We want a small six-axis arm to sell to machine builders, who put it in their own assembly and packing cells. It has to carry 6 kg at the tool flange and reach 730 mm from the base axis to the wrist centre. Plan on 400 a year. I'm aiming for about €9,000 to build one, without the control cabinet. We already have the cabinet: it drives 200 V servos, up to 1,500 W in all, through one plug at the base.

Our customers' machines fix a few things. Their bedplates have four M10 holes on a 200 mm square, with room for a base of 300 x 400 mm. Their tools fit an ISO 9409-1-31.5-4-M5 flange. They want tool signals at the forearm and two 4 mm air lines at the elbow, with no loose cable outside to snag. The base should swing through 280 degrees. Base and shoulder should do 130 degrees a second, and everything from the elbow on 180. It should come back to a point within 0.05 mm. Keep the arm itself under 45 kg so a light hoist can place it.

The cells are dry but dusty. When the power goes, no axis may drop. If the control fails at full speed, the base, shoulder and elbow must stop without breaking anything. I also want a fitter to be able to change the base motor with the arm still bolted down. Each arm ships with something to stand it on a concrete floor, within 700 x 900 mm, so that it comes off and goes back to the same place, plus a dummy load for running in.

# The design

**What 6 kg at 730 mm asks of each axis**

The worst case is the arm stretched out level. From the base axis I set 90 mm to the shoulder, 300 mm of upper arm, and a forearm 320 mm long and 115 mm off the elbow axis: 90 + 300 + √(320² + 115²) = 730 mm. The flange lies 84 mm beyond the wrist centre.

The 59 N load then puts 59 x 0.724 = 43 N m on the shoulder (J2), 59 x 0.42 = 25 N m on the elbow (J3) and 59 x 0.084 = 5 N m on the wrist pitch (J5). With the links' own weight I estimate 130 N m at J2, which makes it the critical axis. The base (J1) turns about a vertical axis and only has to accelerate.

**One upper arm, and a forearm above the elbow**

Two upper arms, one on each side, would be stiffer but need a second large casting and bearing. I take a single arm on one side. The forearm returns to the middle plane, so the load stays in line with the base axis.

A forearm in line with the elbow would send its hollow roll axis (J4) straight through the J3 motor, which is 60 mm square and lies across the housing. The 115 mm offset carries J4 over it.

The single arm must resist twist, so it is a closed box: a deck joins its walls, and each hub is a cup that rises to that deck.

**Two motor sizes and six strain wave reducers**

Three 400 W servos drive J1 to J3 and three 100 W servos drive J4 to J6, which uses the 1,500 W. All have spring-closed brakes. Strain wave reducers suit the 0.05 mm target, and their crossed roller bearings also serve as the joints.

- J2: 1.27 N m x 161 x 0.67 efficiency = 137 N m. The next lower ratio, 121, gives 103 N m, too little to lift the stretched arm steadily.
- J3: the reducer's permitted average of 64 N m is the limit.
- J1: a 1.5:1 belt and a ratio of 81 give 77 N m at 0.5 efficiency.
- J4, J5 and J6: 19, 18 and 11 N m.

J6 has the fastest motor: 360 degrees a second is 60 x 81 = 4,860 rpm, against 6,000 permitted.

**A wrist with its motors behind it**

A J6 motor in the wrist would need 95 mm for itself, 23.5 for the reducer and 13.5 for the flange. That is 132 mm, and the wrist has 84 + 44.5 = 128.5 mm before any wall. So the J5 and J6 motors lie across the forearm and drive the pitch axis by belts. J6 then turns the corner through mitre gears. These sit ahead of the 81:1 reducer, which divides their backlash by 81. The controller cancels the turn that J5 adds to J6.

**Keeping the cables inside**

Only J1 and J4 get hollow reducers, because the leads pass along those axes. At J2 and J3 the leads pass beside the reducer through a curved slot in the upper arm. This allows plain reducers with the motor in line, which cost less.

At J1 the leads twist over about 575 mm: 165 / 0.575 = 287 degrees a metre. At J4 it is 175 / 0.515 = 340. The housings have no room for longer loops, so the leads must be robot cable rated for 360. A split clamp at each end of every moving span keeps the motion out of the plugs. The harness parts at couplers in base, turret and elbow.

**Castings for 400 a year**

The links are hollow, with bosses and curved walls. Milling them from solid would turn most of the block into chips. Die casting would need ten costly tools for 400 sets a year. Sand casting in A356-T6 needs only patterns and cores. It asks for 1.5 degrees of draft, 2.5 mm of stock on machined faces and walls of about 5 to 6 mm. Heavy bosses and pads that carry no load are cored out so that they freeze with the wall.

Flat lids are laser cut from sheet. Pulleys and motor adapters are turned from 6061, wrist shafts from 42CrMo4. One 24-tooth pulley serves in five places. Rubber gaskets lie under the covers, and felt rings fill the 2 mm gaps at J1 to J4.

**Stopping when the control fails**

J1 turns 330 degrees. The turret's lug takes about 8 degrees and the pin's buffer 18, which leaves about 4 of the full circle for braking against a fixed pin. So the pin stands on a steel ring that moves with the lug, and the ring's tongue squeezes a long urethane buffer in the base. I estimate 35 J taken up over 18 degrees.

J2 stops with a cast dog on urethane blocks, J3 with two 10 mm pins on blocks, and J5 on a wedge.

**Floor, foot and dummy load**

The foot is 250 mm square. It bolts to a 20 mm aluminium adapter plate, where a round and a diamond pin bring the arm back to its place. The adapter holds the accurate features, so the 25 mm steel floor plate below is only cut, drilled and tapped. Eight anchors hold it. The dummy load is a steel disc on a square aluminium block, 6 kg in all. With an aluminium disc, even one 160 mm across, it would weigh under 3 kg.

**Assembly and service**

The order is base, turret, J2 drive and upper arm, then the elbow with its forearm and wrist already fitted. The J2 and J3 drives are put together on the bench, and each gets its grease through a plugged hole in the upper arm. The harness is threaded toward the base, slim plugs first.

The J1 motor hangs on a slotted plate behind a window in the base, with its belt-tightening screws facing the fitter and its clamping screws just inside. The J5 and J6 motors and belts are under the forearm's side covers. The encoder battery comes out on a drawer behind the main connector.

**Check against the brief**

- Payload 6 kg: to be tested. J2 needs an estimated 130 of 137 N m with the load at the flange. A load centred 100 mm further out uses 5.9 N m of the remaining 7. The links' weight must be summed from the model first.
- Reach: met, 730 mm.
- Speed: to be tested. The axes are set to run at 148 degrees a second at J1 and J2, 222 at J3 to J5 and 360 at J6. But lifting fully stretched at the 130 asked takes 130 x 2.27 / 0.67 = 440 W from a 400 W motor, though only as the arm passes level. From there to upright takes 90 / 130 = 0.7 seconds and averages 440 x 2 / π = 280 W, and the drive allows three times the rated current for a moment. The motor's heat in fast cycles near full stretch is to be measured.
- Base swing: met, 330 degrees for the 280 asked.
- Repeatability: to be tested. I expect the loaded arm to ring at about 26 Hz, so settling time needs measuring too.
- Supply: met, 200 V and 1,500 W, through one 72-pole plug. The cabinet's pin layout is still to be asked for.
- Bedplate and tool flange: met, with four M10 on a 200 mm square and four M5 on a 31.5 mm circle. The base takes 250 x 351 of the 300 x 400 mm with its connector. That leaves 49 mm for the mating plug, whose hood and cable exit must be chosen to fit.
- Signals, air and no loose cable: met, with a 12-pole socket on the forearm, two 4 mm unions at the elbow and all leads inside. The twisting leads' life is to be tested.
- Arm mass: 35 to 40 kg estimated, to be weighed.
- Dust: to be tested. Without felt rings the 2 mm gaps under the turret and behind the forearm would lie open. The turret's ring runs on the J1 stop's steel ring, because the stop's opening breaks the base's rim.
- Holding without power: to be tested on the bought brakes.
- Control failure: not met while the arm can hit its own base; the stops are to be tested. The cell must allow about 20 degrees of overrun at J1. The 35 J leaves out a motor that still drives, which adds 77 x 0.31 = 24 J at rated torque, so the monitor described below must cut the torque ahead of the stops. J4 and J6 have software limits only. An overrun would tear the leads in J4, so the monitor must watch that axis too.
- Base motor change: met, through the window. The motor with its shaft is 60 x 150 mm, the opening 68 x 156.
- Floor space: met, 630 x 790 mm within 700 x 900.
- Return to the same place: to be tested on the two pins.
- Dummy load: met. It weighs 6 kg, so it serves the full-load test too. Its centre lies 56 mm beyond the flange, which uses 59 x 0.056 = 3.3 N m of the 7 left at J2.
- Cost: not costed. Quotes must show whether €9,000 is enough. Sand castings, sheet lids, only two hollow reducers, two motor sizes and the shared pulley serve it.

Three more points are open. The hollow reducers are not catalogue items and must be agreed with their maker. The controller must bar the poses in which the arm meets its own base. A failed controller can't, so a separate monitor must cut the torque and drop the brakes in time; the stopping distances, to be measured, cost working room. The turret's stop lug and one lifting boss are fed through thin metal when cast, so the first castings need an X-ray. A void could drop the arm from its hoist, so the mould needs a chill at each, which freezes it before the thin metal. Every turret gets a proof pull of 1,200 N, three times the arm's weight, on each lifting thread.

**An arm that can hit its own base**

The monitor isn't in the model that follows, and it holds up the arm's release. Still to be worked out are how it reads the joint angles without the controller, which poses it bars, how early it must act for the brakes to stop the arm in time, and whether the cabinet can take it.

design.py (build123d, millimetres) builds the pieces and their assembly, and ends with product, the parts list, where each made piece names the folder of its shop programs. Part 1 of 4:

FILE: design.py
"""Six-axis industrial arm, 6 kg payload, 730 mm reach, on its floor and adapter plates, carrying a test weight."""

import math
from bisect import bisect
from collections import defaultdict, namedtuple
from functools import cache
from itertools import accumulate

from build123d import *


# ---------------------------------------------------------------- axes
SHOULDER_OUT, SHOULDER_UP = 90, 340  # J2 from J1 and from the foot
UPPER_ARM, ELBOW_OFFSET, FOREARM, FLANGE_OUT = 300, 115, 320, 84
POSE = {"J1": -114.5, "J2": 54, "J3": 3, "J4": 90, "J5": -12, "J6": -25}  # from home: arm upright, forearm level, connectors behind
RANGE = {"J1": (-165, 165), "J2": (-70, 88), "J3": (-80, 75), "J4": (-175, 175), "J5": (-122.5, 122.5), "J6": (-360, 360)}

# ---------------------------------------------------------------- shop sizes
STOCK, DRAFT, LEAD_IN = 2.5, 1.5, 0.4  # machining stock and draft of the castings; chamfer of seats and spigots
PLAY = 0.03  # off a pilot that slips into a bored seat
SLIDING, TIGHT, HOUSED = 0.01, 0.004, 0.012  # at a bearing's ring that slides, that is pressed on a shaft (k5), and that is pressed in aluminium (N7)
GASKET, GASKET_SET = 1, 0.8  # as cut, and squeezed under its cover
PITCH = {3: 0.5, 4: 0.7, 5: 0.8, 6: 1, 8: 1.25, 10: 1.5, 12: 1.75, 16: 1.5}
TAP_DRILL = {3: 2.5, 4: 3.3, 5: 4.2, 6: 5, 8: 6.8, 10: 8.5, 12: 10.2, 16: 14.5}
FINE = 1  # pitch of the M10 air unions and grease plugs
CLEAR = {3: 3.4, 4: 4.5, 5: 5.5, 6: 6.6, 10: 11, 12: 13.5}


def ring(circle, count, start=0.0):
    """Points evenly spaced on a bolt circle."""
    return [polar(circle / 2, start + k * 360 / count) for k in range(count)]


def polar(r, angle, centre=(0, 0)):
    return centre[0] + r * math.cos(math.radians(angle)), centre[1] + r * math.sin(math.radians(angle))


def corners(x, y, centre=(0, 0)):
    return [(centre[0] + i * x, centre[1] + j * y) for i, j in ((1, 1), (-1, 1), (-1, -1), (1, -1))]


# ---------------------------------------------------------------- drives
# Hat-type strain wave units: z = 0 is the flexspline's flange, z = length the circular spline's face.
Gear = namedtuple("Gear", "d length ring spline cup outer_circle outer_count inner_circle inner_count m o_ring face_ring")
SIZE_14 = Gear(70, 23.5, 17, 50, 36, 64, 8, 44, 8, 3, (50, 1.5), (38, 0.8))
SIZE_17 = Gear(80, 26.5, 19, 60, 43, 74, 12, 54, 16, 3, (63, 1.5), (46, 1))
SIZE_20 = Gear(90, 29, 20.5, 70, 51, 84, 12, 62, 16, 3, (56, 1.5), (54, 1))
SIZE_25 = Gear(110, 34, 22, 85, 63, 102, 12, 77, 16, 4, (80, 1.5), (67, 1))
MOTOR_RING, TRUNNION_RING, RING_GROOVE = (51, 1), (25, 1), (1.35, 0.75)  # O-rings: bore, cord; groove width and depth in cords
HAT_FLANGE, SPLINE_PILOT, WAVE_WIDTH, WAVE_HUB = 3, 2, 7, 7
Key = namedtuple("Key", "side out length")  # DIN 6885 A; out: how far it stands out of its shaft
KEY_2, KEY_3, KEY_5, KEY_ROOM = Key(2, 0.8, 8), Key(3, 1.2, 10), Key(5, 2, 22), 0.3  # 8 mm servo shafts come with a 3 mm key, so the shafts that take the same pulley have one too
# A hollow unit's shaft runs on two sealed bearings in its input hub. Its output end is open: there the shaft stands out into a lip seal in the casting, and an O-ring closes the face.
Hollow = namedtuple("Hollow", "bore shaft hub key seal")
HOLLOW_25, HOLLOW_17 = Hollow(29, 38, 60, KEY_5, (38, 48, 4)), Hollow(19, 25, 44, KEY_3, (25, 35, 4))
HOLLOW_OUT, HOLLOW_HUB, HOLLOW_NOSE = 30, 8, 4.5
# AC servos: z = 0 is the flange's face, the shaft points to +z, the sockets to +x.
Motor = namedtuple("Motor", "side length flange circle m holes pilot shaft shaft_length brake encoder key")
SERVO_400 = Motor(60, 120, 7, 70, 5, 4, 50, 14, 30, 28, 22, KEY_5)
SERVO_100 = Motor(40, 95, 5, 46, 4, 2, 30, 8, 25, 26, 20, KEY_3)
Plug = namedtuple("Plug", "body tongue at")  # neither tongue enters the other's socket
PLUGS = {"Power": Plug((11, 11), (7, 7), -7), "Encoder": Plug((9, 13), (5, 9), 7)}
PLUG_HIGH, PLUG_DEEP, PLUG_BARB = 6, 4, 0.3
# HTD pulleys: z = 0 is the hub's end; hub, rim, teeth and nose follow. Each is keyed, and its set screw bears on the key.
Pulley = namedtuple("Pulley", "pitch teeth bore hub hub_length width nose m key")
PULLEY_24_5M, PULLEY_36_5M = Pulley(5, 24, 14, 30, 8, 11, 0, 4, KEY_5), Pulley(5, 36, 38, 52, 8, 11, 0, 4, KEY_5)
PULLEY_24_3M, PULLEY_36_3M = Pulley(3, 24, 8, 19, 6, 7.5, 2, 3, KEY_3), Pulley(3, 36, 25, 35, 6, 7.5, 0, 3, KEY_3)
PULLEY_RIM = 1
HTD = {3: dict(line=0.38, groove=1.9, depth=1.3, tip=0.2, back=1.2, belt=6), 5: dict(line=0.57, groove=3.3, depth=2.2, tip=0.4, back=1.7, belt=9)}
J1_CENTRES, J4_CENTRES, J5_CENTRES, J6_CENTRES = 71.9, 52.2, 102, 147  # belts 295-5M, 195-3M, 276-3M, 366-3M
ADAPTER, MOTOR_THREAD = {SIZE_25: 12, SIZE_20: 8}, 8.3
J2_RIM, J2_SPIGOT, J2_MOTOR_ROOM = (118, 5), (92, 3), 84  # diameter and height of the adapter's rim round the reducer, and of its spigot into the turret
TACK_SEAT, TACK_THREAD = (6.5, 3.5), 6  # two M3 hold adapter and reducer together until the bolt ring is in
MOTOR_PLATE, J1_PLATE, TENSION = 4, 5, 3  # thicknesses, and the travel in the motor plates' slots
B688, B6805, SEAL, J6_SEAL = (8, 16, 5, 10.6), (25, 37, 7, 28.8), (10, 16, 4), (8, 16, 4)  # bore, outside, width, inner ring
BALL_TRACK = 0.3
RETAINER, RETAINER_GROOVE, SEAL_GAP = (13.5, 16.8, 1), 1.1, 2  # bore, groove, thickness; groove width; from bearing to seal
MITRE_TEETH, MITRE_MODULE, MITRE_BACK, MITRE_HUB, SHIM = 20, 1, 20, 16, 4
WEB = 8  # under the screws that go into a circular spline

# ---------------------------------------------------------------- stops, harness guides and zero notches
# A buffer of 95 Shore A urethane halts each of J1, J2, J3 and J5 from top speed, stretched out with the rated load; rotor and weight are counted.
#   J1: the turret's lug takes the pin and its steel ring along, and the ring's tongue shortens a 78 mm buffer in the base by a third: 35 J in 18 degrees, 2.6 kN, 210 N m.
#       That tilts the J2 bearing with about 160 N m (258 permitted) and the J3 bearing with 90 (187).   J2: 40 J in 9 mm, 9 kN; 65 MPa in the cast dog.
#   J3: 22 J in 8 mm, 5.7 kN; 700 MPa in a hardened pin, 120 in its hole.   J5: 3 J in 2 mm, 3.2 kN, spread over the steel hatch.
Stop = namedtuple("Stop", "pin deep out")
STOP_L, STOP_S, STOP_TIGHT = Stop(16, 12, 23), Stop(10, 30, 20), 0.012  # m6 pins in H7 holes, set in anaerobic retaining compound
Sector = namedtuple("Sector", "inner outer angle high")
J1_BUFFER, J2_BUFFER, J3_BUFFER = Sector(99.5, 126, 18, 25), Sector(60, 77.5, 24, 25), Sector(46.5, 59.5, 27, 20)
J1_RING, J1_RING_PLAY, J1_TONGUE = (114, 134), 0.6, Sector(60, 113, 12, STOP_L.deep)  # the ring's bore and outside
J1_RING_BUFFER = Sector(70.5, 88.5, 56, J1_TONGUE.high)
J1_CHANNEL, J1_GATE = Sector(63, 92, J1_TONGUE.angle + 2 * J1_RING_BUFFER.angle, J1_TONGUE.high), Sector(78, 146, 56, J1_TONGUE.high)  # room for the buffers to bulge, and for the tongue to swing
J1_CHANNEL_CORNER, J1_GATE_CORNER, J1_STOP_AT = 4.2, 11, -90
J2_DOG, J2_LUG, J3_DOG = Sector(60.5, 76, 24, 28), Sector(61.5, 81, 14, 43), Sector(48, 63, 22, 19)
J2_DOG_AT, J3_DOG_AT, OVERRUN, CRUSH = 0, 180, 2, 9  # on the upper arm; degrees from the end of a range to the buffer, and on into it
J5_BUFFER = (50, 25, 124)  # length, width, and the angle at which the wrist's nose meets it
# At J2 and J3 the leads lie still in a guide between two steel pillars on the housing; these pass through a slot in the upper arm and carry a plate with a clamp.
# angle, pillars: degrees between the centres of the guide's ends, and between the pillars; clamp: from the joint's axis.
Guide = namedtuple("Guide", "r width wall angle pillars at rows start seat pillar clamp")
J2_GUIDE, J3_GUIDE = Guide(68, 15, 1.5, 10, 33, 260, 3, 43, 55, 85, 37), Guide(53, 11, 1.2, 24, 49, 90, 2, 47, 70, 70, 29)
GUIDE_EAR, GUIDE_PLAY, GUIDE_GAP, GUIDE_MOUTH = 3, 0.4, 3, 9
GUIDE_PLATE, GUIDE_PLATE_ARM, GUIDE_PLATE_BAR = 3, 11, 14  # thickness, and the widths of its arms and of the bar under the clamp
PILLAR, PILLAR_STUD, PILLAR_THREAD = 8, 8, 10  # M5, across flats
# Split clamps: two screws draw two like halves shut on a slit rubber insert, which squeezes the bundle. The leads run along x, the seat is z = 0.
CLAMP, CLAMP_BORE, CLAMP_SCREWS, CLAMP_THREAD = (10, 34, 12.5), 21, [(0, 13.5), (0, -13.5)], 6.5  # a half's width, length and height
INSERTS, INSERT_OVER, INSERT_SLIT = {"Large": 17, "Medium": 15.5, "Small": 9.5}, 0.5, 1  # bores, for bundles of 17.6, 16.2 and 10 to 10.8
# The harness parts at rows of in-line couplers. Their plugs pass both cable tubes and both guides; their sockets snap into a bracket.
COUPLERS, COUPLER, COUPLER_ENDS, COUPLER_PITCH, COUPLER_PLAY = {"Power": (7, 9), "Signal": (6, 7)}, (9, 11), (-16, 14), (12.5, 14.5), 0.2  # plugs; socket; ends, from the sheet's face


def grid(columns, rows, centre=0, low=15):
    return [(centre + COUPLER_PITCH[0] * (i - (columns - 1) / 2), low + COUPLER_PITCH[1] * j) for j in range(rows) for i in range(columns)]


# clamp: its distance from the bend, on the upstand in the base and on the foot elsewhere.
Bracket, BRACKET_SHEET = namedtuple("Bracket", "width foot high clamp couplers"), 2
BASE_BRACKET = Bracket(104, 42, 96, 88, grid(2, 3, -36, 30) + grid(2, 3, 36, 30)[1:])
TURRET_BRACKET, ELBOW_BRACKET, FORK_BRACKET = Bracket(40, 88, 53, 54, grid(3, 3)), Bracket(66, 62, 24, 55, grid(5, 1)), Bracket(49, 18, 20, 11, [])
CLAMP_LEVEL, FORK_BRACKET_GAP = BRACKET_SHEET + CLAMP[2], 16
NOTCH = (3, 4)  # width, depth: at home the two notches across a joint line up, and take a 3 mm gauge blade
NOTCH_R = {"J1": 95, "J2": 81.5, "J3": 65, "J4": 47.5, "J5": 43.5, "J6": 38, "flange": 25.5}

# ---------------------------------------------------------------- plates
FLOOR_PLATE, ANCHORS, ANCHOR_HOLE = (630, 790, 25), (260, 350), 18
ADAPTER_PLATE, PLATE_BOLTS, PLATE_SINK = (410, 400, 20), corners(160, 160), (22, 13)
PLATE_JACKS = [(138, -147), (-138, -147)]  # M8, to force the plate off
FOOT_LEVEL = FLOOR_PLATE[2] + ADAPTER_PLATE[2]

# ---------------------------------------------------------------- base: z up from the foot, connectors toward -y
FOOT, FOOT_THICK, FOOT_CORNER, FOOT_BOLTS, FOOT_SEAT = 250, 20, 24, corners(100, 100), (22, 18)
DOWEL, DOWELS, DOWEL_LEAD = (6, 16), [(113, 70), (-113, 70)], 1.5
BASE_R, BASE_SHOULDER, BASE_TOP, BASE_WALL = 120, 180, 208, 6
BOX_WIDTH, BOX_HIGH, BOX_OUT = 164, 102, 186
PANEL = Plane((0, -BOX_OUT, 51), (1, 0, 0), (0, -1, 0))
PANEL_SIZE, PANEL_WINDOW = (154, 94, 8), (128, 72, 8)
PANEL_SCREWS, PANEL_THREAD = [*corners(70, 36), (70, 0), (-70, 0)], 8.5
J1_SEAT, J1_DECK, J1_WAY = 178, 12, 66
J1_POSTS, J1_PAD, J1_POST, J1_POST_END = [(42, 93.5), (-42, 93.5)], (14, 27, 3), 14, 138  # the motor plate hangs on two pads just inside the service window
J1_TABS, J1_JACK = (119, 104, 64, 24), (17, 14)  # the plate's two tabs: outer face, width over both, gap, height; the jack screws' height and length
TAP_WAY = 6  # a long drill and tap reach each pad through the bottom flange, under its gasket
BOTTOM_OPEN, BOTTOM_RECESS, BOTTOM_FLANGE, BOTTOM_SCREWS = 192, (220, 6), 13, ring(206, 6)
SERVICE = Plane((0, 126, 89), (-1, 0, 0), (0, 1, 0))  # the window through which the J1 motor and belt come out
SERVICE_SIZE, SERVICE_WINDOW, SERVICE_MOTOR = (136, 174, 8), (112, 144, 5), (68, 156, 5)
SERVICE_SCREWS = [*corners(62, 57), *corners(62, 19), *corners(41, 80)]
J1_STOP, J1_RIB = (0, -113), 38
J1_BUFFER_HOLE = STOP_L.pin - 0.4, (-J1_STOP[1], 0)
BASE_EARTH, EARTH_THREAD, CLAMP_POSTS = (-50, 48), 9, [(36, -46), (-36, -46)]

# ---------------------------------------------------------------- turret: z up from the foot, x forward
DRUM_R, DRUM_BOTTOM, DRUM_TOP, DRUM_EDGE, DRUM_WALL = 97, 210, 429, 18, 5.5
BARREL_R, BARREL_END, TURRET_BLEND = 85, 99, 16
LID, LID_THICK, LID_OPEN, LID_SCREWS = 156, 4, 126, ring(141, 6, 30)
LID_FLANGE, LID_BOSS = 5.5, (11, 12)
SHOULDER = Plane((SHOULDER_OUT, 0, SHOULDER_UP), (1, 0, 0), (0, -1, 0))  # z along J2, toward the upper arm
FAR_LID = Plane((SHOULDER_OUT, BARREL_END, SHOULDER_UP), (1, 0, 0), (0, 1, 0))
CAP = [(0, 0), (0.8, 8), (4, 16), (12, 22), (28, 25)]  # inset, height
CAP_ROOM = [(14, 0), (14.5, 6), (16, 13), (21, 18), (30, 20.5)]
TURRET_FLOOR = J1_SEAT + SIZE_25.length + WEB
J1_TUBE_SEAT, J1_HEAD_FACE, J1_TUBE_SCREWS, J1_PORT, PORT_NOTCH = HOLLOW_25.seal[1], 85, ring(58, 2), (0, -29.5), (12, 30)  # the notch in the tube's collar: width, centre
J2_SEAT, J2_BULKHEAD, MOTOR_WINDOW = 60, 15, 64
TURRET_EARTH = (-56, 0)  # under the shoulder cap
TURRET_ANCHOR, TURRET_POSTS, TURRET_POST = Plane((34, 42, 238), (0, 1, 0), (0, 0, 1)), [(-45, 29), (0, 53.5)], 13  # the bracket at which the J1 loop ends stands on two cast posts
REAR_LUG, REAR_BOSS, STOP_LUG = (113, 252, 26, 26), (103, 344, 20, 20), (128, 237, 15, 50)  # reach, height of the middle, width, depth
BOSS_CORE_TAPER, BOSS_CORE_CORNER = 2, 3  # the two rear bosses are cored out from inside, so that they freeze with the drum's wall
LIFT_PAD, LIFT_EYES, LIFT_THREAD = (28, 172), [(SHOULDER_OUT, 51), (SHOULDER_OUT, -51)], 14  # for two M8 eye bolts, DIN 580, which come out for work

# ---------------------------------------------------------------- upper arm: x from J2 to J3, z along the axes, outward
ARM_SHOULDER_R, ARM_ELBOW_R, ARM_WAIST_R = 84, 68, 650
ARM_BACK, ARM_PARTING, ARM_RIM, ARM_TAPER, ARM_WALL = 103, 114, 164, 4, 6
ARM_FLANGE, JOINT_GAP = 13, 2
# A cast deck closes the arm to a box, and each hub is a cup that rises from the back to that deck; the leads run between deck and cover
# Hub to hub the casting has 85000 N m/rad in twist and 95000 sideways: 59 N across the flange gives 0.2 mm, the loaded arm rings at 26 Hz, and the J1 stop puts 30 MPa in it.
ARM_DECK, ARM_CUPS, ARM_ACCESS = 138, ((45, 47), (37, 38)), 5  # radii at the floor and the mouth of the J2 and the J3 cup; the rim is cut back for a driver over the pillars
ARM_CORE_HOLE, ARM_CORE_HOLES = 22, [(100, 0), (200, 0)]  # they carry the box's core and let its sand out
ARM_COVER = [(0, 0), (0.7, 5), (5, 11), (15, 16), (32, 19)]  # inset, height
ARM_COVER_ROOM = [(13, 0), (13.5, 4), (16, 9), (23, 13), (34, 14.5)]
ARM_CLAMP, ARM_PAD = (UPPER_ARM / 2, 0), 143
ARM_EARTH, FELT, J3_POCKET = (UPPER_ARM / 2, -30), 2.4, 60.5

# ---------------------------------------------------------------- elbow housing: x along the forearm, y toward J4, z along J3
# Rows: x, y from, y to, half width, fullness.
ELBOW_ROWS = [(-194, 60, 82, 18, 2.5), (-190, 48, 94, 37, 3), (-178, 26, 112, 51, 3.5), (-155, -10, 138, 57, 4.5), (-125, -42, 164, 60, 5), (-92, -53, 174, 60, 5),
              (-25, -57, 173, 60, 5), (12, -38, 172, 59, 5), (45, 16, 171, 57, 4), (70, 47, 170, 54, 3.2), (90, 61, 168, 52, 2.7), (107, 64, 166, 51, 2.5)]
ELBOW_WALL, ELBOW_BOSS_R, ELBOW_BOSS_END, ELBOW_BLEND, NOSE_END = 5, 67, 70, 9, 103
J3_SEAT, J3_BULKHEAD, J3_STOP_R = 59, 11, 54
NOSE = Plane((0, ELBOW_OFFSET, 0), (0, 1, 0), (1, 0, 0))  # z along J4
J4_SEAT, J4_BULKHEAD, J4_WAY = 80.5, 11, 48
SIDE = Plane((0, 0, -62), (1, 0, 0), (0, 0, -1))  # service opening on the far side
SIDE_CORNERS, SIDE_R, SIDE_FLANGE = [(-126, -141), (58, -141), (58, -70), (44, 48), (-51, 48), (-126, -27)], 24, 12
SIDE_SCREWS = [(-102, -135), (-34, -135), (34, -135), (52, -84), (46, -20), (20, 42), (-40, 42), (-84, 6.5), (-120, -40), (-120, -90)]
ELBOW_ANCHOR, ELBOW_CLAMP, ELBOW_EARTH = (-80, 110), (-50, 5), (-28, 111)  # the bracket at which the J4 loop ends, and the clamp for the J3 and J4 motors' leads
REAR_SLOPE = 45
REAR = Plane((-150, 142, 0), (0, 0, 1), (*polar(1, 90 + REAR_SLOPE), 0))
REAR_SIZE, REAR_OPEN, REAR_SCREWS = (88, 92, 20), (64, 68, 12), corners(33.5, 35.5)
REAR_COVER = [(0, 0), (0.6, 3.5), (4, 7.5), (12, 10.5), (26, 12)]
REAR_COVER_ROOM = [(12, 0), (12.5, 2), (15, 5), (20, 7), (28, 7.5)]
BULGE = Plane((-126, -2, 0), (0, 0, 1), (*polar(1, 224), 0))  # room for the cable loop
BULGE_R, BULGE_HIGH = 40, 35
AIR = Plane((-195, 68, 12), (0, 0, 1), (-1, 0, 0))
AIR_PAD, AIR_PORTS = (64, 24), [(3, 0), (20, 0)]
TOP_PADS, TOP_PAD = (0, 48), (44, 36, 178)  # along the nose; width, length, top
TOP_PAD_CORE = [(-1, -17), (5.5, -4)]  # inset, height: the pads are cored out from inside, so that they freeze with the wall
J4_FACE, J4_PAD, J4_PAD_AT, J4_FOOT_SCREWS = 39.5, 44, (24.5, 99), [(24.5, 92), (24.5, 106)]

# ---------------------------------------------------------------- forearm and wrist: origin at the wrist centre, z along J5
FORK_R, FORK_BACK, FORK_NECK, FORK_GAP, FORK_ROOT, FORK_CORNER = 45, 215, 49, 45, 73, 10.5
FORK_WEB, FORK_RIM, FORK_WALL, FORK_FLANGE, FORK_SHOULDER = 51, 66, 5, 10, 205
FORK_SCREWS = [*[(x, s * 39.5) for x in (-184, -127, -50) for s in (1, -1)], polar(39.5, 55), polar(39.5, -55)]
FORK_COVER = [(0, 0, 0), (0.6, 6, 3), (3.5, 11.5, 10), (9, 15, 20), (18, 16.5, 32)]  # inset, height, inset at the back
FORK_COVER_ROOM = [(10, 0, 10), (10.4, 4, 12), (11.5, 8, 16), (14.5, 11, 24), (20, 12.5, 34)]
CHEEK_BORE, CHEEK_FACE, CAP_SCREWS = 45, 64, ring(SIZE_17.inner_circle, 4, 45)
WRIST_PLATE, WRIST_PLATE_SCREWS, WRIST_WINDOW = (42, 65), corners(12, 28), (46, 43, 4)
PLUG_WINDOWS = [(56, 50, 8, 0, (-158, 7)), (36, 50, 6, 0, (-101, -7))]  # in each web, over the plugs of the other side's motor
HATCH = Plane((-FORK_ROOT, 0, 0), (0, 1, 0), (1, 0, 0))
HATCH_OPEN, HATCH_SIZE, HATCH_THICK, HATCH_SCREWS = 62, (78, 68, 6), 3, corners(32, 27)
FORK_EARTH = (-148, -26.5, 55)
CHEEK_LEAD = (FORK_R + 1, -2)  # radius and centre of the chamfer that leads the wrist and its O-ring into the fork
NECK = Plane((-FORK_BACK, 0, 0), (0, 1, 0), (1, 0, 0))
J4_TUBE_SEAT, J4_HEAD_FACE, J4_TUBE_SCREWS = HOLLOW_17.seal[1], 61, ring(41, 2, 90)
J4_PORT, J4_DUCT_R, DUCT, PORT_THREAD = Plane((6 - FORK_BACK, 1 - FORK_NECK, 0), (1, 0, 0), (0, -1, 0)), 20.5, 3, 6.5  # a duct leads grease from the neck's plug to the J4 wave bearing
TOOL_SOCKET, SOCKET_THREAD = Plane((-171, 1.5 - FORK_R, 0), (1, 0, 0), (0, -1, 0)), 8  # behind the load's swing
WRIST_R, WRIST_HALF, WRIST_NOSE_R, WRIST_NOSE, WRIST_WALL = 44.5, 44, 39, 62, 10
J5_SEAT, J5_WAY, J5_STEP, J6_SEAT = FORK_GAP - SIZE_17.length, 54, (60, 4), 47  # the step takes the J5 bearing plate
# Grease goes in through a cast spout that ends at the mitre gears' mesh: 140 cm3, which leaves a quarter of the room as an air cushion. The two plugs across the room stay out while J6 runs in.
WRIST_PORTS, PORT_SEAT = (145, 120), (11, 43.5)
WRIST_INLET, SPOUT = Plane((8, -42, -8), (1, 0, 0), (0, -1, 0)), (11, 29)  # diameter, length
J5_SCREWS = ring(SIZE_17.outer_circle, SIZE_17.outer_count, 15)
TRUNNION_PILOT, TRUNNION_FLANGE, TRUNNION_SCREWS = 24, 4, ring(34, 4, 45)
INNER_BEARING, OUTER_BEARING = MITRE_BACK + SHIM, 60  # nearest and farthest bearing face from the wrist centre
# Tool flange to ISO 9409-1-31.5-4-M5; 6 mm of its spigot stand clear of the reducer's screws
TOOL_SPIGOT, TOOL_RECESS, TOOL_SCREWS, TOOL_PIN, TOOL_PIN_DEPTH, TOOL_PLATE = 40, (20, 6), ring(31.5, 4, 45), (15.75, 0), 6, 4.5
TOOL_THREAD = 9  # blind: the flange closes the J6 grease room
BLOCK, BLOCK_PILOT, BLOCK_WEB = (52, 47, 6), 5, 14  # side, height, corner
WEIGHT, WEIGHT_SOCKET, WEIGHT_PAD, WEIGHT_HOLES, WEIGHT_SINK = (148, 42), 6, 8, ring(124, 4, 20), (18, 12)  # 6 kg with its block, pad and screws

# ---------------------------------------------------------------- connector plate and its shelf
PANEL_THICK, SHEET, BOTTOM_THICK, SIDE_THICK = 4, 1.5, 2, 3
HAN, HAN_CUT, HAN_SCREWS, PANEL_AIR = (0, -2), (86, 35, 3), corners(51.5, 16, (0, -2)), [(-28, 28), (28, 28)]  # Han 16B bulkhead housing
SHELF, SHELF_LEVEL, SHELF_SCREWS = (120, 110, 13), -34, [(-25, -25.5), (25, -25.5)]  # width, depth, upstand
BOARD, BOARD_AT, BOARD_HOLES, STANDOFF = (66, 72, 1.6), (-25, 72), corners(29, 32), (4.2, 8)
BOARD_ENCODERS, BOARD_INLET, BOARD_CELL = [(x, y) for y in (24, 12) for x in (-16, 0, 16)], (0, -30), (26, -12)
BATTERY, BATTERY_AT, BATTERY_SCREWS = (22, 58, 18), (36, 68), [(0, 34), (0, -34)]
WASHER = {3: (3.2, 7, 0.5), 4: (4.3, 9, 0.8), 5: (5.3, 10, 1)}
TERMINAL = (0.8, 16, 4)  # ring terminal: thickness, length, barrel
TETHER = (54, 103), (14, 60)  # holes for the drawer's tether, in the shelf and in the clamp plate's upstand


# ================================================================ features
def flipped(plane):
    return Plane(plane.origin, plane.x_dir, -plane.z_dir)


def level(z):
    return Plane.XY.offset(z)


def rounds(plane, d, z0, z1, at=((0, 0),), mode=Mode.ADD):
    """Round bosses between two levels of a plane."""
    with BuildSketch(plane.offset(z0)) as circles:
        with Locations(*at):
            Circle(d / 2)
    extrude(circles.sketch, z1 - z0, dir=plane.z_dir, mode=mode)


def holes(plane, d, z0, z1, at=((0, 0),)):
    rounds(plane, d, z0, z1, at, Mode.SUBTRACT)


def drill_depth(m, thread):
    return thread + 2 * PITCH[m]


def tapped(plane, m, thread, at):
    """Blind tapped holes that go down from a plane."""
    holes(plane, m, -thread, 0, at)
    holes(plane, TAP_DRILL[m], -drill_depth(m, thread), -thread, at)


def reamed(plane, d, depth, at):
    holes(plane, d, -depth, 0, at)
    holes(plane, d - 0.2, -depth - 2, -depth, at)


def prism(plane, outline, z0, z1, mode=Mode.ADD, taper=0):
    extrude(plane.offset(z0) * outline, abs(z1 - z0), dir=plane.z_dir * math.copysign(1, z1 - z0), taper=taper, mode=mode)


def spun(plane, points, mode=Mode.ADD):
    """A profile of (r, z) or (r, z, corner radius), revolved about a plane's normal."""
    with BuildSketch(Plane(plane.origin, plane.x_dir, -plane.y_dir)) as profile:
        Polygon(*[p[:2] for p in points], align=None)
        for r, z, corner in (p for p in points if len(p) > 2):
            fillet(profile.vertices().sort_by_distance((r, z, 0))[0], corner)
    revolve(profile.sketch, Axis(plane.origin, plane.z_dir), mode=mode)


def seat(plane, d, depth):
    """A bored seat that goes down from a plane, with its lead-in."""
    spun(plane, [(0, 0), (d / 2 + LEAD_IN, 0), (d / 2, -LEAD_IN), (d / 2, -depth), (0, -depth)], Mode.SUBTRACT)


def ring_room(size):
    """Outer diameter and depth of an O-ring's groove: it is squeezed 25% and fills 78%."""
    return round(size[0] + 2 * RING_GROOVE[0] * size[1], 2), round(RING_GROOVE[1] * size[1], 2)


def sealed_seat(plane, size, d, depth):
    """A seat with a recess for an O-ring at its mouth."""
    recess, deep = ring_room(size)
    holes(plane, recess, -deep, 0)
    seat(plane.offset(-deep), d, depth - deep)


def face_off(plane, d=600):
    """Takes the stock off a face."""
    holes(plane, d, 0, 2 * STOCK)


def oblong(w, h, r, inset=0.0, centre=(0, 0)):
    with BuildSketch() as outline:
        with Locations(centre):
            RectangleRounded(w - 2 * inset, h - 2 * inset, r - inset * r / (min(w, h) / 2))
    return outline.sketch


def crowned(w, h, r, inset=0.0):
    """An oblong whose long sides have draft from x = 0."""
    x, y, rise = w / 2 - inset, h / 2 - inset, w / 2 * math.tan(math.radians(DRAFT))
    with BuildSketch() as outline:
        Polygon((x, -y), (x, y), (0, y + rise), (-x, y), (-x, -y), (0, -y - rise), align=None)
        fillet(outline.vertices().filter_by(lambda v: abs(v.X) > 1), r)
    return outline.sketch


def roof(plane, pull, half, length=None, stock=STOCK - 0.5):
    """Gives a face that stands along the pull its draft, both ways from the parting."""
    ridge = stock + half * math.tan(math.radians(1.1))
    with BuildSketch(Plane(plane.origin - pull.direction * plane.origin.dot(pull.direction), pull.direction, pull.direction.cross(plane.z_dir))) as wedge:
        Polygon((-half, stock), (0, ridge), (half, stock), (half, ridge + 6), (-half, ridge + 6), align=None)
    extrude(wedge.sketch, length or half, both=True, mode=Mode.SUBTRACT)


def disc(d):
    with BuildSketch() as outline:
        Circle(d / 2)
    return outline.sketch


def kidney(r, width, angle, middle=0):
    """A curved slot; the angle lies between the centres of its ends."""
    with BuildSketch() as outline:
        SlotArc(Edge.make_three_point_arc(*[polar(r, middle + k * angle / 2) for k in (-1, 0, 1)]), width)
    return outline.sketch


def sector(size, middle=0, inset=0.0, corner=2):
    half = size.angle / 2 - math.degrees(inset / size.inner)
    with BuildSketch() as outline:
        with BuildLine():
            inner, outer = [ThreePointArc(*[polar(r, middle + k * half) for k in (-1, 0, 1)]) for r in (size.inner + inset, size.outer - inset)]
            Line(inner @ 0, outer @ 0)
            Line(inner @ 1, outer @ 1)
        make_face()
        fillet(outline.vertices(), corner)
    return outline.sketch


def guide_outline(guide, angle, more=GUIDE_PLAY):
    return kidney(guide.r, guide.width + more, angle, guide.at)


def guide_pillars(guide):
    return [polar(guide.r, guide.at + k * guide.pillars / 2) for k in (-1, 1)]


def guide_seat(plane, guide):
    prism(plane, guide_outline(guide, guide.angle), guide.start, guide.seat, Mode.SUBTRACT)
    tapped(plane.offset(guide.seat), 5, PILLAR_THREAD, guide_pillars(guide))


def grease_port(plane, depth):
    """The seat and thread of an M6 plug, with a duct under it."""
    face_off(plane, PORT_SEAT[0])
    tapped(plane, 6, PORT_THREAD, [(0, 0)])
    holes(plane, DUCT, -depth, 0)


def zero_notch(plane, joint, angle):
    """A notch in the rim of a joint's face."""
    with BuildSketch(plane) as outline:
        with Locations(polar(NOTCH_R[joint] + NOTCH[0], angle)):
            SlotCenterToCenter(2 * NOTCH[0], NOTCH[0], rotation=angle)
    extrude(outline.sketch, NOTCH[1], dir=-plane.z_dir, mode=Mode.SUBTRACT)


def dome(plane, outline, rows, mode=Mode.ADD, ruled=False):
    """A loft through an outline that is set in further at each height: rows of (inset, height, ...)."""
    loft([(plane.offset(height) * outline(inset, *more)).face() for inset, height, *more in rows], ruled=ruled, mode=mode)


def creases(part):
    """The sharp inside corners of a part."""
    solid, found = part.solid(), ShapeList()
    faces_at = defaultdict(list)
    for face in solid.faces():
        for edge in face.edges():
            faces_at[edge].append(face)
    for edge, faces in faces_at.items():
        if len(faces) == 2:
            a, b = (face.normal_at(edge @ 0.37) for face in faces)
            found += [edge] * (a.get_angle(b) > 2 and solid.is_inside(edge @ 0.37 + (a - b).normalized() * 0.3))
    return found


def section(x, y0, y1, half, n):
    """The outline across x: y0 to y1 high and half to each side, n from 2 (an ellipse) to 6 (nearly square), with draft from z = 0."""
    y, high, lean, edges = (y0 + y1) / 2, (y1 - y0) / 2, half * math.tan(math.radians(2 * DRAFT)), []
    for side in (half, -half):
        turns = [k * math.pi / 400 for k in range(401)]
        rise = [abs(math.sin(t)) ** (2 / n) if 0 < k < 400 else 0 for k, t in enumerate(turns)]
        fine = [Vector(x, y + (high - lean * r) * math.copysign(abs(math.cos(t)) ** (2 / n), math.cos(t)), side * r) for t, r in zip(turns, rise)]
        run = [0, *accumulate((b - a).length for a, b in zip(fine, fine[1:]))]
        spots = [(bisect(run, s := run[-1] * k / 12) - 1, s) for k in range(1, 12)]
        points = [fine[0], *(fine[i] + (fine[i + 1] - fine[i]) * ((s - run[i]) / (run[i + 1] - run[i])) for i, s in spots), fine[-1]]
        ways = [Vector(0, -lean, way * side).normalized() * (run[-1] / 12) for way in (1, -1)]
        edges.append(Edge.make_spline(points, ways, parameters=list(range(13)), scale=False))
    return Wire(edges)


def even(rows, count=28):
    """Rows at even steps, on curves that pass through the given ones and never overshoot them."""
    steps = [math.hypot(b[0] - a[0], max(abs(v - u) for u, v in zip(a[1:4], b[1:4]))) for a, b in zip(rows, rows[1:])]
    rates = [[(v - u) / h for u, v in zip(a, b)] for a, b, h in zip(rows, rows[1:], steps)]
    slopes = [rates[0], *([2 * p * q / (p + q) if p * q > 0 else 0 for p, q in zip(a, b)] for a, b in zip(rates, rates[1:])), rates[-1]]
    for i in range(count):
        s, k = i * sum(steps) / (count - 1), 0
        while k < len(steps) - 1 and s > steps[k]:
            s, k = s - steps[k], k + 1
        t, h = s / steps[k], steps[k]
        yield [(1 + 2 * t) * (1 - t) ** 2 * a + t * (1 - t) ** 2 * h * p + t * t * (3 - 2 * t) * b + t * t * (t - 1) * h * q for a, b, p, q in zip(rows[k], rows[k + 1], slopes[k], slopes[k + 1])]


def body(rows, wall=0.0):
    """A smooth solid along x through its rows; with a wall, the room inside it."""
    def inset(k, i):
        a, b = rows[max(k - 1, 0)], rows[min(k + 1, len(rows) - 1)]
        return wall * math.hypot(1, (b[i] - a[i]) / (b[0] - a[0]))
    inner = [(x, y0 + inset(k, 1), y1 - inset(k, 2), half - inset(k, 3), n) for k, (x, y0, y1, half, n) in enumerate(rows)]
    return Solid.make_loft([section(*row) for row in even(inner)])


def outer_holes(gear):
    return ring(gear.outer_circle, gear.outer_count, 22.5 * (gear.outer_count == 8))


def inner_holes(gear):
    return ring(gear.inner_circle, gear.inner_count, 180 / gear.inner_count)


# ================================================================ castings: the skin as cast, the cored room, then the machining
# The foundry delivers them in temper T6 (yield 165 MPa at least), so they are solution treated and aged before they are machined.
@cache
def base_skin():
    with BuildPart() as column:
        spun(Plane.XY.rotated((0, 0, -90)), [(0, -STOCK), (BASE_R, -STOCK), (BASE_R - 4, BASE_SHOULDER, 16), (DRUM_R + 2, BASE_SHOULDER + 10, 10), (DRUM_R + 1, BASE_TOP + STOCK), (0, BASE_TOP + STOCK)])
    with BuildPart() as box:
        with BuildSketch(level(-STOCK)):
            Rectangle(BOX_WIDTH + 4, BOX_OUT + 2 * STOCK, align=(Align.CENTER, Align.MAX))
        extrude(amount=BOX_HIGH + STOCK, taper=DRAFT)
        fillet(box.edges().group_by(Axis.Z)[-1].filter_by(Axis.Y), 9)
    with BuildPart() as bay:  # behind the service cover
        with BuildSketch(level(-STOCK)):
            Rectangle(SERVICE_SIZE[0] + 13, SERVICE.origin.Y + 2 * STOCK, align=(Align.CENTER, Align.MIN))
        extrude(amount=BASE_SHOULDER, taper=1.1)
        fillet(bay.edges().group_by(Axis.Z)[-1].filter_by(Axis.Y), 9)
    with BuildPart() as skin:
        add([column.part, box.part])
        fillet(creases(skin), 6)
        with BuildPart() as foot:
            prism(Plane.XY, oblong(FOOT, FOOT, FOOT_CORNER), -STOCK, FOOT_THICK, taper=DRAFT)
            fillet(foot.edges().group_by(Axis.Z)[-1], 2)
        prism(Plane.XY, oblong(J1_RIB, J1_RIB + 20, 16, centre=(0, J1_STOP[1] + 10)), BOX_HIGH - 4, BASE_TOP + STOCK - 0.5, taper=DRAFT)  # the rib that carries the J1 stop
        fillet(creases(skin).group_by(Axis.Z)[0], 2.5)
        add(bay.part)
    return skin.part


def service_window():
    with BuildSketch() as outline:
        add([oblong(*SERVICE_WINDOW), oblong(*SERVICE_MOTOR, centre=(0, -1))])
    return outline.sketch


@cache
def base_room():
    r, deck, pocket, top = BASE_R - BASE_WALL, J1_SEAT - J1_DECK, SIZE_25.d / 2, BASE_TOP - J1_TONGUE.high - BASE_WALL
    with BuildPart() as room:
        spun(Plane.XY, [(0, -STOCK), (BOTTOM_OPEN / 2, -STOCK), (BOTTOM_OPEN / 2, BOTTOM_FLANGE), (r, BOTTOM_FLANGE, 4), (r - 4, BASE_SHOULDER - 3, 10),
                        (DRUM_R - 11, top, 8), (pocket + 7, top, 4), (pocket + 6, deck, 4),
                        (J1_WAY / 2, deck), (J1_WAY / 2, J1_SEAT + STOCK), (pocket - STOCK, J1_SEAT + STOCK, 3), (pocket - STOCK, BASE_TOP + STOCK), (0, BASE_TOP + STOCK)])
        prism(PANEL, oblong(BOX_WIDTH - 2 * BASE_WALL - 2, BOX_HIGH - 2 * BASE_WALL - 8, 6, centre=(0, 4)), -120, -12)
        prism(PANEL, oblong(BOX_WIDTH - 2 * BASE_WALL - 2, BOX_HIGH - 2 * BASE_WALL, 6), BASE_R - BOX_OUT - 4, -12)
        prism(PANEL, oblong(*PANEL_WINDOW), -13, 2 * STOCK)
        prism(SERVICE, oblong(SERVICE_SIZE[0] - 8, 156, 6, centre=(0, 3)), -60, -12)
        prism(SERVICE, service_window(), -50, 2 * STOCK)
        rounds(Plane.XY, J1_POST, J1_POST_END - STOCK, J1_SEAT, CLAMP_POSTS, Mode.SUBTRACT)
        rounds(Plane.XY, J1_POST, J1_POST_END - STOCK, BASE_TOP - 1, [BASE_EARTH], Mode.SUBTRACT)
        for at in J1_POSTS:
            prism(Plane.XY, oblong(*J1_PAD, centre=at), J1_POST_END - STOCK, BASE_TOP - 1, Mode.SUBTRACT)
    return room.part


def make_base():
    with BuildPart() as base:
        add(base_skin())
        add(base_room(), mode=Mode.SUBTRACT)
        under = flipped(Plane.XY)
        for face in (under, level(BASE_TOP), PANEL, SERVICE):
            face_off(face)
        tapped(SERVICE, 4, PANEL_THREAD, SERVICE_SCREWS)
        holes(Plane.XY, CLEAR[10], 0, FOOT_THICK, FOOT_BOLTS)
        holes(Plane.XY, FOOT_SEAT[0], FOOT_SEAT[1], FOOT_THICK + 1, FOOT_BOLTS)
        reamed(under, DOWEL[0], DOWEL[1] / 2 + 0.5, [(x, -y) for x, y in DOWELS])
        for at in DOWELS:
            spun(Plane((*at, 0)), [(0, 0), (DOWEL[0] / 2 + DOWEL_LEAD, 0), (0, DOWEL[0] / 2 + DOWEL_LEAD)], Mode.SUBTRACT)
        seat(under, *BOTTOM_RECESS)
        holes(Plane.XY, 4, 0, BOTTOM_FLANGE, BOTTOM_SCREWS)
        holes(Plane.XY, TAP_WAY, 0, BOTTOM_FLANGE + 1, J1_POSTS)
        holes(level(J1_POST_END), J1_POST + 2, -2 * STOCK, 0, [*CLAMP_POSTS, BASE_EARTH])
        holes(level(J1_POST_END), J1_PAD[1] + 4, -2 * STOCK, 0, J1_POSTS)
        tapped(flipped(Plane((*BASE_EARTH, J1_POST_END))), 4, EARTH_THREAD, [(0, 0)])
        tapped(flipped(level(J1_POST_END)), 5, 11, [(x, -y) for x, y in J1_POSTS + CLAMP_POSTS])
        track = level(BASE_TOP - J1_TONGUE.high)
        seat(level(BASE_TOP), J1_RING[1] + J1_RING_PLAY, J1_TONGUE.high)
        seat(track, SIZE_25.d, track.origin.Z - J1_SEAT)
        for size, corner in ((J1_CHANNEL, J1_CHANNEL_CORNER), (J1_GATE, J1_GATE_CORNER)):
            prism(track, sector(size, J1_STOP_AT, corner=corner), 0, size.high, Mode.SUBTRACT)
        tapped(level(J1_SEAT), 4, 9.5, outer_holes(SIZE_25))
        zero_notch(level(BASE_TOP), "J1", 180)
        tapped(PANEL, 4, PANEL_THREAD, PANEL_SCREWS)
    return base.part


def arm_turn(joint):
    """The least and the greatest angle of the upper arm, seen from the turret (J2) or from the elbow housing (J3)."""
    return sorted(90 + (end if joint == "J3" else -end) for end in RANGE[joint])


def stop_angles(joint, dog_at, beyond):
    """The two places that lie so many degrees beyond the middle of the upper arm's dog at the ends of its overrun."""
    low, high = arm_turn(joint)
    return dog_at + low - OVERRUN - beyond, dog_at + high + OVERRUN + beyond


J2_BUFFERS = stop_angles("J2", J2_DOG_AT, (J2_DOG.angle + J2_BUFFER.angle) / 2)
J2_LUGS = stop_angles("J2", J2_DOG_AT, (J2_DOG.angle + J2_LUG.angle) / 2 + J2_BUFFER.angle)
J3_BUFFERS = [J3_DOG_AT + k * (J3_DOG.angle + J3_BUFFER.angle) / 2 for k in (-1, 1)]
J3_PINS = [polar(J3_STOP_R, a) for a in stop_angles("J3", J3_DOG_AT, J3_DOG.angle / 2 + J3_BUFFER.angle + math.degrees(STOP_S.pin / 2 / J3_STOP_R))]


def arm_slot(joint, guide, more=0):
    low, high = arm_turn(joint)
    spare = math.degrees((guide.width - PILLAR) / guide.r)
    return kidney(guide.r, guide.width + GUIDE_GAP + 2 * more, high - low + 2 * (OVERRUN + CRUSH) + guide.pillars - spare, guide.at - (low + high) / 2)


@cache
def turret_skin():
    end, top = BARREL_END + STOCK, DRUM_TOP + STOCK
    with BuildPart() as skin:
        spun(Plane.XY.rotated((0, 0, 180)), [(0, DRUM_BOTTOM - 2 * STOCK), (DRUM_R, DRUM_BOTTOM - 2 * STOCK), (DRUM_R, top + 1.5, DRUM_EDGE + STOCK), (0, top + 1.5)])
        spun(SHOULDER.rotated((0, 180, 0)), [(0, -1.4 * end), (BARREL_R - 2, -1.4 * end), (BARREL_R + 1.5, 0), (BARREL_R - 2, 1.4 * end), (0, 1.4 * end)])
        fillet(creases(skin), TURRET_BLEND)
        for side in (1, -1):
            holes(SHOULDER, 3 * BARREL_R, side * end, 2 * side * end)
        for way, (reach, z, width, depth) in ((-1, REAR_LUG), (-1, REAR_BOSS), (1, STOP_LUG)):
            lug = Plane((0, 0, z), (0, 1, 0), (way, 0, 0))
            dome(lug, lambda inset: oblong(width, depth, width / 2 - 0.2, inset), [(-2, DRUM_R - 4), (0, reach - 4), (1, reach - 1), (3, reach)], ruled=True)
        pad = Plane((SHOULDER_OUT, 0, DRUM_TOP), (0, 1, 0), (0, 0, 1))
        dome(pad, lambda inset: crowned(*LIFT_PAD[::-1], 9, inset), [(-5, -11), (3, 2 * STOCK)])
        for face in (level(DRUM_TOP), flipped(level(DRUM_BOTTOM))):
            roof(face, Axis.Y, DRUM_R + 1, stock=1.5)
    return skin.part

@cache
def turret_room():
    r, barrel, end, floor, inside = DRUM_R - DRUM_WALL, BARREL_R - DRUM_WALL - 0.5, BARREL_END + STOCK, TURRET_FLOOR + 2, J2_SEAT - J2_BULKHEAD
    rim = J2_RIM[0] / 2
    with BuildPart() as room:
        spun(Plane.XY, [(0, DRUM_BOTTOM - 2 * STOCK), (J1_TUBE_SEAT / 2 - STOCK, DRUM_BOTTOM - 2 * STOCK), (J1_TUBE_SEAT / 2 - STOCK, floor), (48, floor), (60, floor - 4), (r, floor - 4, 6),
                        (r, DRUM_TOP - LID_FLANGE, 13), (LID_OPEN / 2, DRUM_TOP - LID_FLANGE), (LID_OPEN / 2, DRUM_TOP + 2 * STOCK), (0, DRUM_TOP + 2 * STOCK)])
        for reach, z, width, _ in (REAR_LUG, REAR_BOSS):
            hollow, mouth, tip = width / 2 - DRUM_WALL, r - 1, reach - DRUM_WALL
            spun(Plane((0, 0, z), (0, 1, 0), (-1, 0, 0)), [(0, mouth), (hollow + BOSS_CORE_TAPER, mouth), (hollow, tip, BOSS_CORE_CORNER), (0, tip)])
        rounds(SHOULDER, 2 * BARREL_R - 1, inside, end, mode=Mode.SUBTRACT)  # the bulkhead that carries J2
        rounds(SHOULDER, 2 * BARREL_R - 1, -end, LID_FLANGE - BARREL_END, mode=Mode.SUBTRACT)
        spun(SHOULDER, [(0, -end), (LID_OPEN / 2, -end), (LID_OPEN / 2, LID_FLANGE - BARREL_END), (barrel, LID_FLANGE - BARREL_END, 2), (barrel, inside, 2), (0, inside)])
        for face in (level(DRUM_TOP), FAR_LID):
            rounds(face, LID_BOSS[0], -LID_BOSS[1], 0, LID_SCREWS, Mode.SUBTRACT)
        prism(SHOULDER, oblong(MOTOR_WINDOW, MOTOR_WINDOW, 6), inside, end)
        spun(SHOULDER, [(0, J2_SEAT + STOCK), (rim - 1, J2_SEAT + STOCK), (rim, J2_SEAT - 3, 2), (barrel - 1, J2_SEAT - 3, 2), (barrel - 0.5, end), (0, end)])
        for angle in J2_LUGS:
            prism(SHOULDER, sector(J2_LUG, angle), J2_GUIDE.seat, J2_GUIDE.seat + J2_LUG.high, Mode.SUBTRACT)
        rounds(level(DRUM_TOP), 18, -LIFT_THREAD - 7, 0, LIFT_EYES, Mode.SUBTRACT)
        prism(FAR_LID, oblong(36, 12, 5, centre=(TURRET_EARTH[0] - 12, TURRET_EARTH[1])), -LID_BOSS[1], STOCK, Mode.SUBTRACT)
        prism(Plane.XY, oblong(16, 44, 6, centre=(r, 0)), DRUM_BOTTOM, SHOULDER_UP - BARREL_R, Mode.SUBTRACT)  # backs the stop lug
        rounds(Plane.XY, TURRET_POST, DRUM_BOTTOM, TURRET_ANCHOR.origin.Z + STOCK, TURRET_POSTS, Mode.SUBTRACT)
    return room.part


def make_turret():
    with BuildPart() as turret:
        add(turret_skin())
        add(turret_room(), mode=Mode.SUBTRACT)
        under = flipped(level(DRUM_BOTTOM))
        for face in (under, level(DRUM_TOP), SHOULDER.offset(BARREL_END), FAR_LID):
            face_off(face)
        seat(under, SIZE_25.spline, SPLINE_PILOT)
        seat(under.offset(-SPLINE_PILOT), J1_TUBE_SEAT, WEB)
        holes(level(TURRET_FLOOR), J1_HEAD_FACE, 0, 4)
        holes(Plane.XY, CLEAR[4], DRUM_BOTTOM, TURRET_FLOOR, inner_holes(SIZE_25))
        holes(Plane.XY, 3, DRUM_BOTTOM, TURRET_FLOOR, J1_TUBE_SCREWS)
        holes(Plane.XY, 6, DRUM_BOTTOM, TURRET_FLOOR, [J1_PORT])
        holes(level(TURRET_ANCHOR.origin.Z), TURRET_POST + 2, 0, 2 * STOCK, TURRET_POSTS)
        tapped(level(TURRET_ANCHOR.origin.Z), 5, PILLAR_THREAD, TURRET_POSTS)
        for face in (level(DRUM_TOP), FAR_LID):
            tapped(face, 4, 8.5, LID_SCREWS)
        tapped(level(DRUM_TOP), 8, LIFT_THREAD, LIFT_EYES)
        tapped(FAR_LID, 4, EARTH_THREAD, [TURRET_EARTH])
        face_off(SHOULDER.offset(J2_SEAT), J2_RIM[0] + 2)
        seat(SHOULDER.offset(J2_SEAT), J2_SPIGOT[0], J2_SPIGOT[1] + 0.5)
        holes(SHOULDER, 4, J2_SEAT - J2_BULKHEAD, J2_SEAT, outer_holes(SIZE_25))
        prism(SHOULDER, guide_outline(J2_GUIDE, J2_GUIDE.pillars), J2_GUIDE.seat, J2_SEAT, Mode.SUBTRACT)
        guide_seat(SHOULDER, J2_GUIDE)
        zero_notch(under, "J1", -90)
        zero_notch(SHOULDER.offset(BARREL_END), "J2", 0)
    return turret.part


def waist_centre():
    """Centre of the hollow arc that touches both ends of the upper arm."""
    a, b = ARM_SHOULDER_R + ARM_WAIST_R, ARM_ELBOW_R + ARM_WAIST_R
    x = (a * a - b * b + UPPER_ARM ** 2) / (2 * UPPER_ARM)
    return Vector(x, math.sqrt(a * a - x * x))


def arm_outline(inset=0.0):
    centre, elbow = waist_centre(), Vector(UPPER_ARM, 0)
    a, b = centre.normalized() * (ARM_SHOULDER_R - inset), elbow + (centre - elbow).normalized() * (ARM_ELBOW_R - inset)
    with BuildSketch() as outline:
        with BuildLine():
            ThreePointArc(a, (inset - ARM_SHOULDER_R, 0), (a.X, -a.Y))
            RadiusArc((a.X, -a.Y), (b.X, -b.Y), ARM_WAIST_R + inset)
            ThreePointArc((b.X, -b.Y), (UPPER_ARM + ARM_ELBOW_R - inset, 0), b)
            RadiusArc(b, a, ARM_WAIST_R + inset)
        make_face()
    return outline.sketch


def arm_rim(inset=0.0):
    return arm_outline(ARM_TAPER + inset)


def arm_screws():
    inset, centre = ARM_TAPER + ARM_FLANGE / 2, waist_centre()
    side = [polar(ARM_SHOULDER_R - inset, 140), *[(x, centre.Y - math.sqrt((ARM_WAIST_R + inset) ** 2 - (x - centre.X) ** 2)) for x in range(40, 251, 70)],
            polar(ARM_ELBOW_R - inset, 70, (UPPER_ARM, 0))]
    return [*side, (UPPER_ARM + ARM_ELBOW_R - inset, 0), *[(x, -y) for x, y in side[::-1]]]


ARM_ELBOW = Plane((UPPER_ARM, 0, 0))
J2_FACE, J3_FACE = J2_SEAT + ADAPTER[SIZE_25] + SIZE_25.length, J3_SEAT + ADAPTER[SIZE_20] + SIZE_20.length
J2_TRACK, J3_TRACK = BARREL_END + JOINT_GAP + 1, J3_FACE - SPLINE_PILOT - 2  # the cast faces on which the dogs stand


def arm_opening(more=0.0):
    with BuildSketch() as outline:
        add(arm_rim(ARM_FLANGE - more))
        for x, guide in ((0, J2_GUIDE), (UPPER_ARM, J3_GUIDE)):
            with Locations((x, 0)):
                Circle(guide.r + ARM_ACCESS + more)
        with Locations(*arm_screws()):
            Circle(ARM_FLANGE / 2 - 1.5 - more, mode=Mode.SUBTRACT)
    return outline.sketch


def arm_pad(more=0):
    """It carries the clamp in the middle of the upper arm, and the earth stud."""
    return oblong(12 + 2 * more, 58 + 2 * more, 5.5 + more, centre=(ARM_CLAMP[0], -8))


@cache
def upper_arm_skin():
    boss = ELBOW_BOSS_END + JOINT_GAP - STOCK
    with BuildPart() as skin:
        with BuildPart() as back:
            prism(Plane.XY, arm_outline(), ARM_PARTING, ARM_BACK, taper=2)
            fillet(back.edges().group_by(Axis.Z)[0], 9)
        dome(Plane.XY, arm_outline, [(0, ARM_PARTING), (ARM_TAPER, ARM_RIM + STOCK)], ruled=True)
        spun(Plane.XY, [(0, BARREL_END + JOINT_GAP - STOCK), (ARM_SHOULDER_R - 2, BARREL_END + JOINT_GAP - STOCK), (ARM_SHOULDER_R - 1.5, ARM_PARTING - 1), (0, ARM_PARTING - 1)])
        spun(ARM_ELBOW, [(0, boss), (ARM_ELBOW_R - 2.2, boss), (ARM_ELBOW_R - 1, ARM_PARTING - 1), (0, ARM_PARTING - 1)])
        spun(Plane.XY, [(J2_DOG.inner - 4, J2_TRACK - 2 * STOCK), (J2_DOG.outer + 2.5, J2_TRACK - 2 * STOCK), (J2_DOG.outer + 1.5, J2_TRACK), (J2_DOG.inner - 2.5, J2_TRACK)], Mode.SUBTRACT)
        dome(Plane.XY, lambda inset: sector(J2_DOG, J2_DOG_AT, inset), [(0, J2_TRACK), (0.6, J2_TRACK - J2_DOG.high)], ruled=True)
    return skin.part


@cache
def upper_arm_room():
    floor, boss, pocket = ARM_BACK + ARM_WALL, ELBOW_BOSS_END + JOINT_GAP - STOCK, J3_POCKET
    hubs = ("J2", J2_GUIDE, Plane.XY, J2_FACE + WEB + 2), ("J3", J3_GUIDE, ARM_ELBOW, J3_FACE + WEB + 2)
    with BuildSketch() as plan:
        add(arm_outline(ARM_WALL + 1))
        for joint, guide, hub, _ in hubs:
            add([hub * disc(2 * guide.r - guide.width - GUIDE_GAP), hub * arm_slot(joint, guide, ARM_WALL + 2)], mode=Mode.SUBTRACT)
        fillet(plan.vertices(), 3)
    with BuildPart() as box:
        prism(Plane.XY, plan.sketch, floor, ARM_DECK - ARM_WALL)
        spun(Plane.XY.rotated((0, 0, 180)), [(0, ARM_BACK), (105, ARM_BACK), (85, J2_FACE + WEB + 2), (0, J2_FACE + WEB + 2)], Mode.SUBTRACT)  # backs the J2 dog
    with BuildPart() as room:
        dome(Plane.XY, arm_outline, [(ARM_WALL + 0.5, ARM_DECK), (ARM_WALL + 0.5, ARM_RIM - 20), (ARM_WALL + 5, ARM_RIM - 12)], ruled=True)
        prism(Plane.XY, arm_opening(), ARM_RIM - 13, ARM_RIM + STOCK)
        add(box.part)
        rounds(Plane.XY, ARM_CORE_HOLE, ARM_DECK - ARM_WALL, ARM_DECK, ARM_CORE_HOLES)
        prism(ARM_ELBOW, arm_slot("J3", J3_GUIDE), boss + 1, ARM_DECK)
        prism(Plane.XY, arm_slot("J2", J2_GUIDE), J2_TRACK, ARM_DECK)
        spun(ARM_ELBOW, [(0, boss), (pocket + 0.5, boss), (pocket, J3_TRACK, 1), (0, J3_TRACK)])
        for (_, _, hub, web), (low, high) in zip(hubs, ARM_CUPS):
            spun(hub, [(0, web), (low, web), (high, ARM_DECK), (0, ARM_DECK)])
        prism(ARM_ELBOW, sector(J3_DOG, J3_DOG_AT), J3_TRACK - J3_DOG.high, J3_FACE, Mode.SUBTRACT)
        prism(Plane.XY, arm_pad(), ARM_DECK - 14, ARM_PAD + STOCK, Mode.SUBTRACT)
    return room.part


def make_upper_arm():
    with BuildPart() as arm:
        add(upper_arm_skin())
        add(upper_arm_room(), mode=Mode.SUBTRACT)
        shoulder, elbow = flipped(level(BARREL_END + JOINT_GAP)), flipped(ARM_ELBOW.offset(ELBOW_BOSS_END + JOINT_GAP))
        face_off(level(ARM_RIM), 900)
        face_off(shoulder, 2 * J2_DOG.inner - 2)
        spun(shoulder, [(J2_DOG.outer + 1, 0), (100, 0), (100, 2 * STOCK), (J2_DOG.outer + 1, 2 * STOCK)], Mode.SUBTRACT)
        face_off(elbow, 200)
        seat(shoulder, SIZE_25.spline, J2_FACE - BARREL_END - JOINT_GAP)
        face_off(flipped(ARM_ELBOW.offset(J3_FACE - SPLINE_PILOT)), SIZE_20.d + 4)
        seat(flipped(ARM_ELBOW.offset(J3_FACE - SPLINE_PILOT)), SIZE_20.spline, SPLINE_PILOT)
        for plane, gear in ((level(J2_FACE), SIZE_25), (ARM_ELBOW.offset(J3_FACE), SIZE_20)):
            face_off(plane.offset(WEB), gear.spline + 3)
            holes(plane, CLEAR[gear.m], 0, WEB, inner_holes(gear))
            holes(plane, 10, 0, WEB)  # grease goes in here, and a key reaches the screw that frees the motor
        zero_notch(shoulder, "J2", 90)
        zero_notch(elbow, "J3", 90)
        prism(level(ARM_PAD), arm_pad(5), 0, STOCK, Mode.SUBTRACT)
        tapped(level(ARM_PAD), 4, EARTH_THREAD, [ARM_EARTH])
        tapped(level(ARM_PAD), 3, CLAMP_THREAD, shifted(CLAMP_SCREWS, ARM_CLAMP))
        tapped(level(ARM_RIM), 4, 8.5, arm_screws())
    return arm.part


def cover_casting(outline, rows, room):
    """Skin and room of a domed cover as cast: its rim lies on z = 0, with stock below."""
    with BuildPart() as skin:
        dome(Plane.XY, outline, [(rows[0][0] - 0.2, -STOCK, *rows[0][2:]), *rows[1:]])
    with BuildPart() as hollow:
        dome(Plane.XY, outline, [(room[0][0] - 0.3, -STOCK, *room[0][2:]), *room[1:]])
    return skin.part, hollow.part


COVER_SEAT = {3: (6.5, 4), 4: (8, 4)}  # counterbore, and the metal under the head


def cover(casting, m, screws):
    with BuildPart() as lid:
        add(casting[0])
        add(casting[1], mode=Mode.SUBTRACT)
        face_off(flipped(Plane.XY), 900)
        holes(Plane.XY, CLEAR[m], 0, 30, screws)
        holes(Plane.XY, *COVER_SEAT[m], 30, screws)
    return lid.part


def arm_cover_casting():
    return cover_casting(arm_rim, ARM_COVER, ARM_COVER_ROOM)


def make_upper_arm_cover():
    return cover(arm_cover_casting(), 4, arm_screws())


def cap_outline(inset):
    return disc(LID + 2 - 2 * inset)


def cap_casting():
    return cover_casting(cap_outline, CAP, CAP_ROOM)


def make_shoulder_cap():
    return cover(cap_casting(), 4, LID_SCREWS)


def side_outline(inset=0.0):
    with BuildSketch() as outline:
        Polygon(*SIDE_CORNERS, align=None)
        if inset:
            offset(amount=-inset, kind=Kind.INTERSECTION)
        fillet(outline.vertices(), SIDE_R - inset)
    return outline.sketch


def top_pad(x):
    return Plane((x, TOP_PAD[2], 0), (0, 0, 1), (0, 1, 0))


def top_pad_outline(inset):
    return crowned(*TOP_PAD[:2], 8, inset)


def top_pad_core(x):
    with BuildPart() as core:
        dome(top_pad(x), top_pad_outline, TOP_PAD_CORE)
        roof(top_pad(x).offset(-ELBOW_WALL), Axis.Z, TOP_PAD[0] / 2, stock=0)
        cope, drag = (set(face.edges()) for face in core.faces().sort_by(Axis.Y)[-2:])
        fillet([edge for edge in core.edges() if edge in cope ^ drag], BOSS_CORE_CORNER)
    return core.part
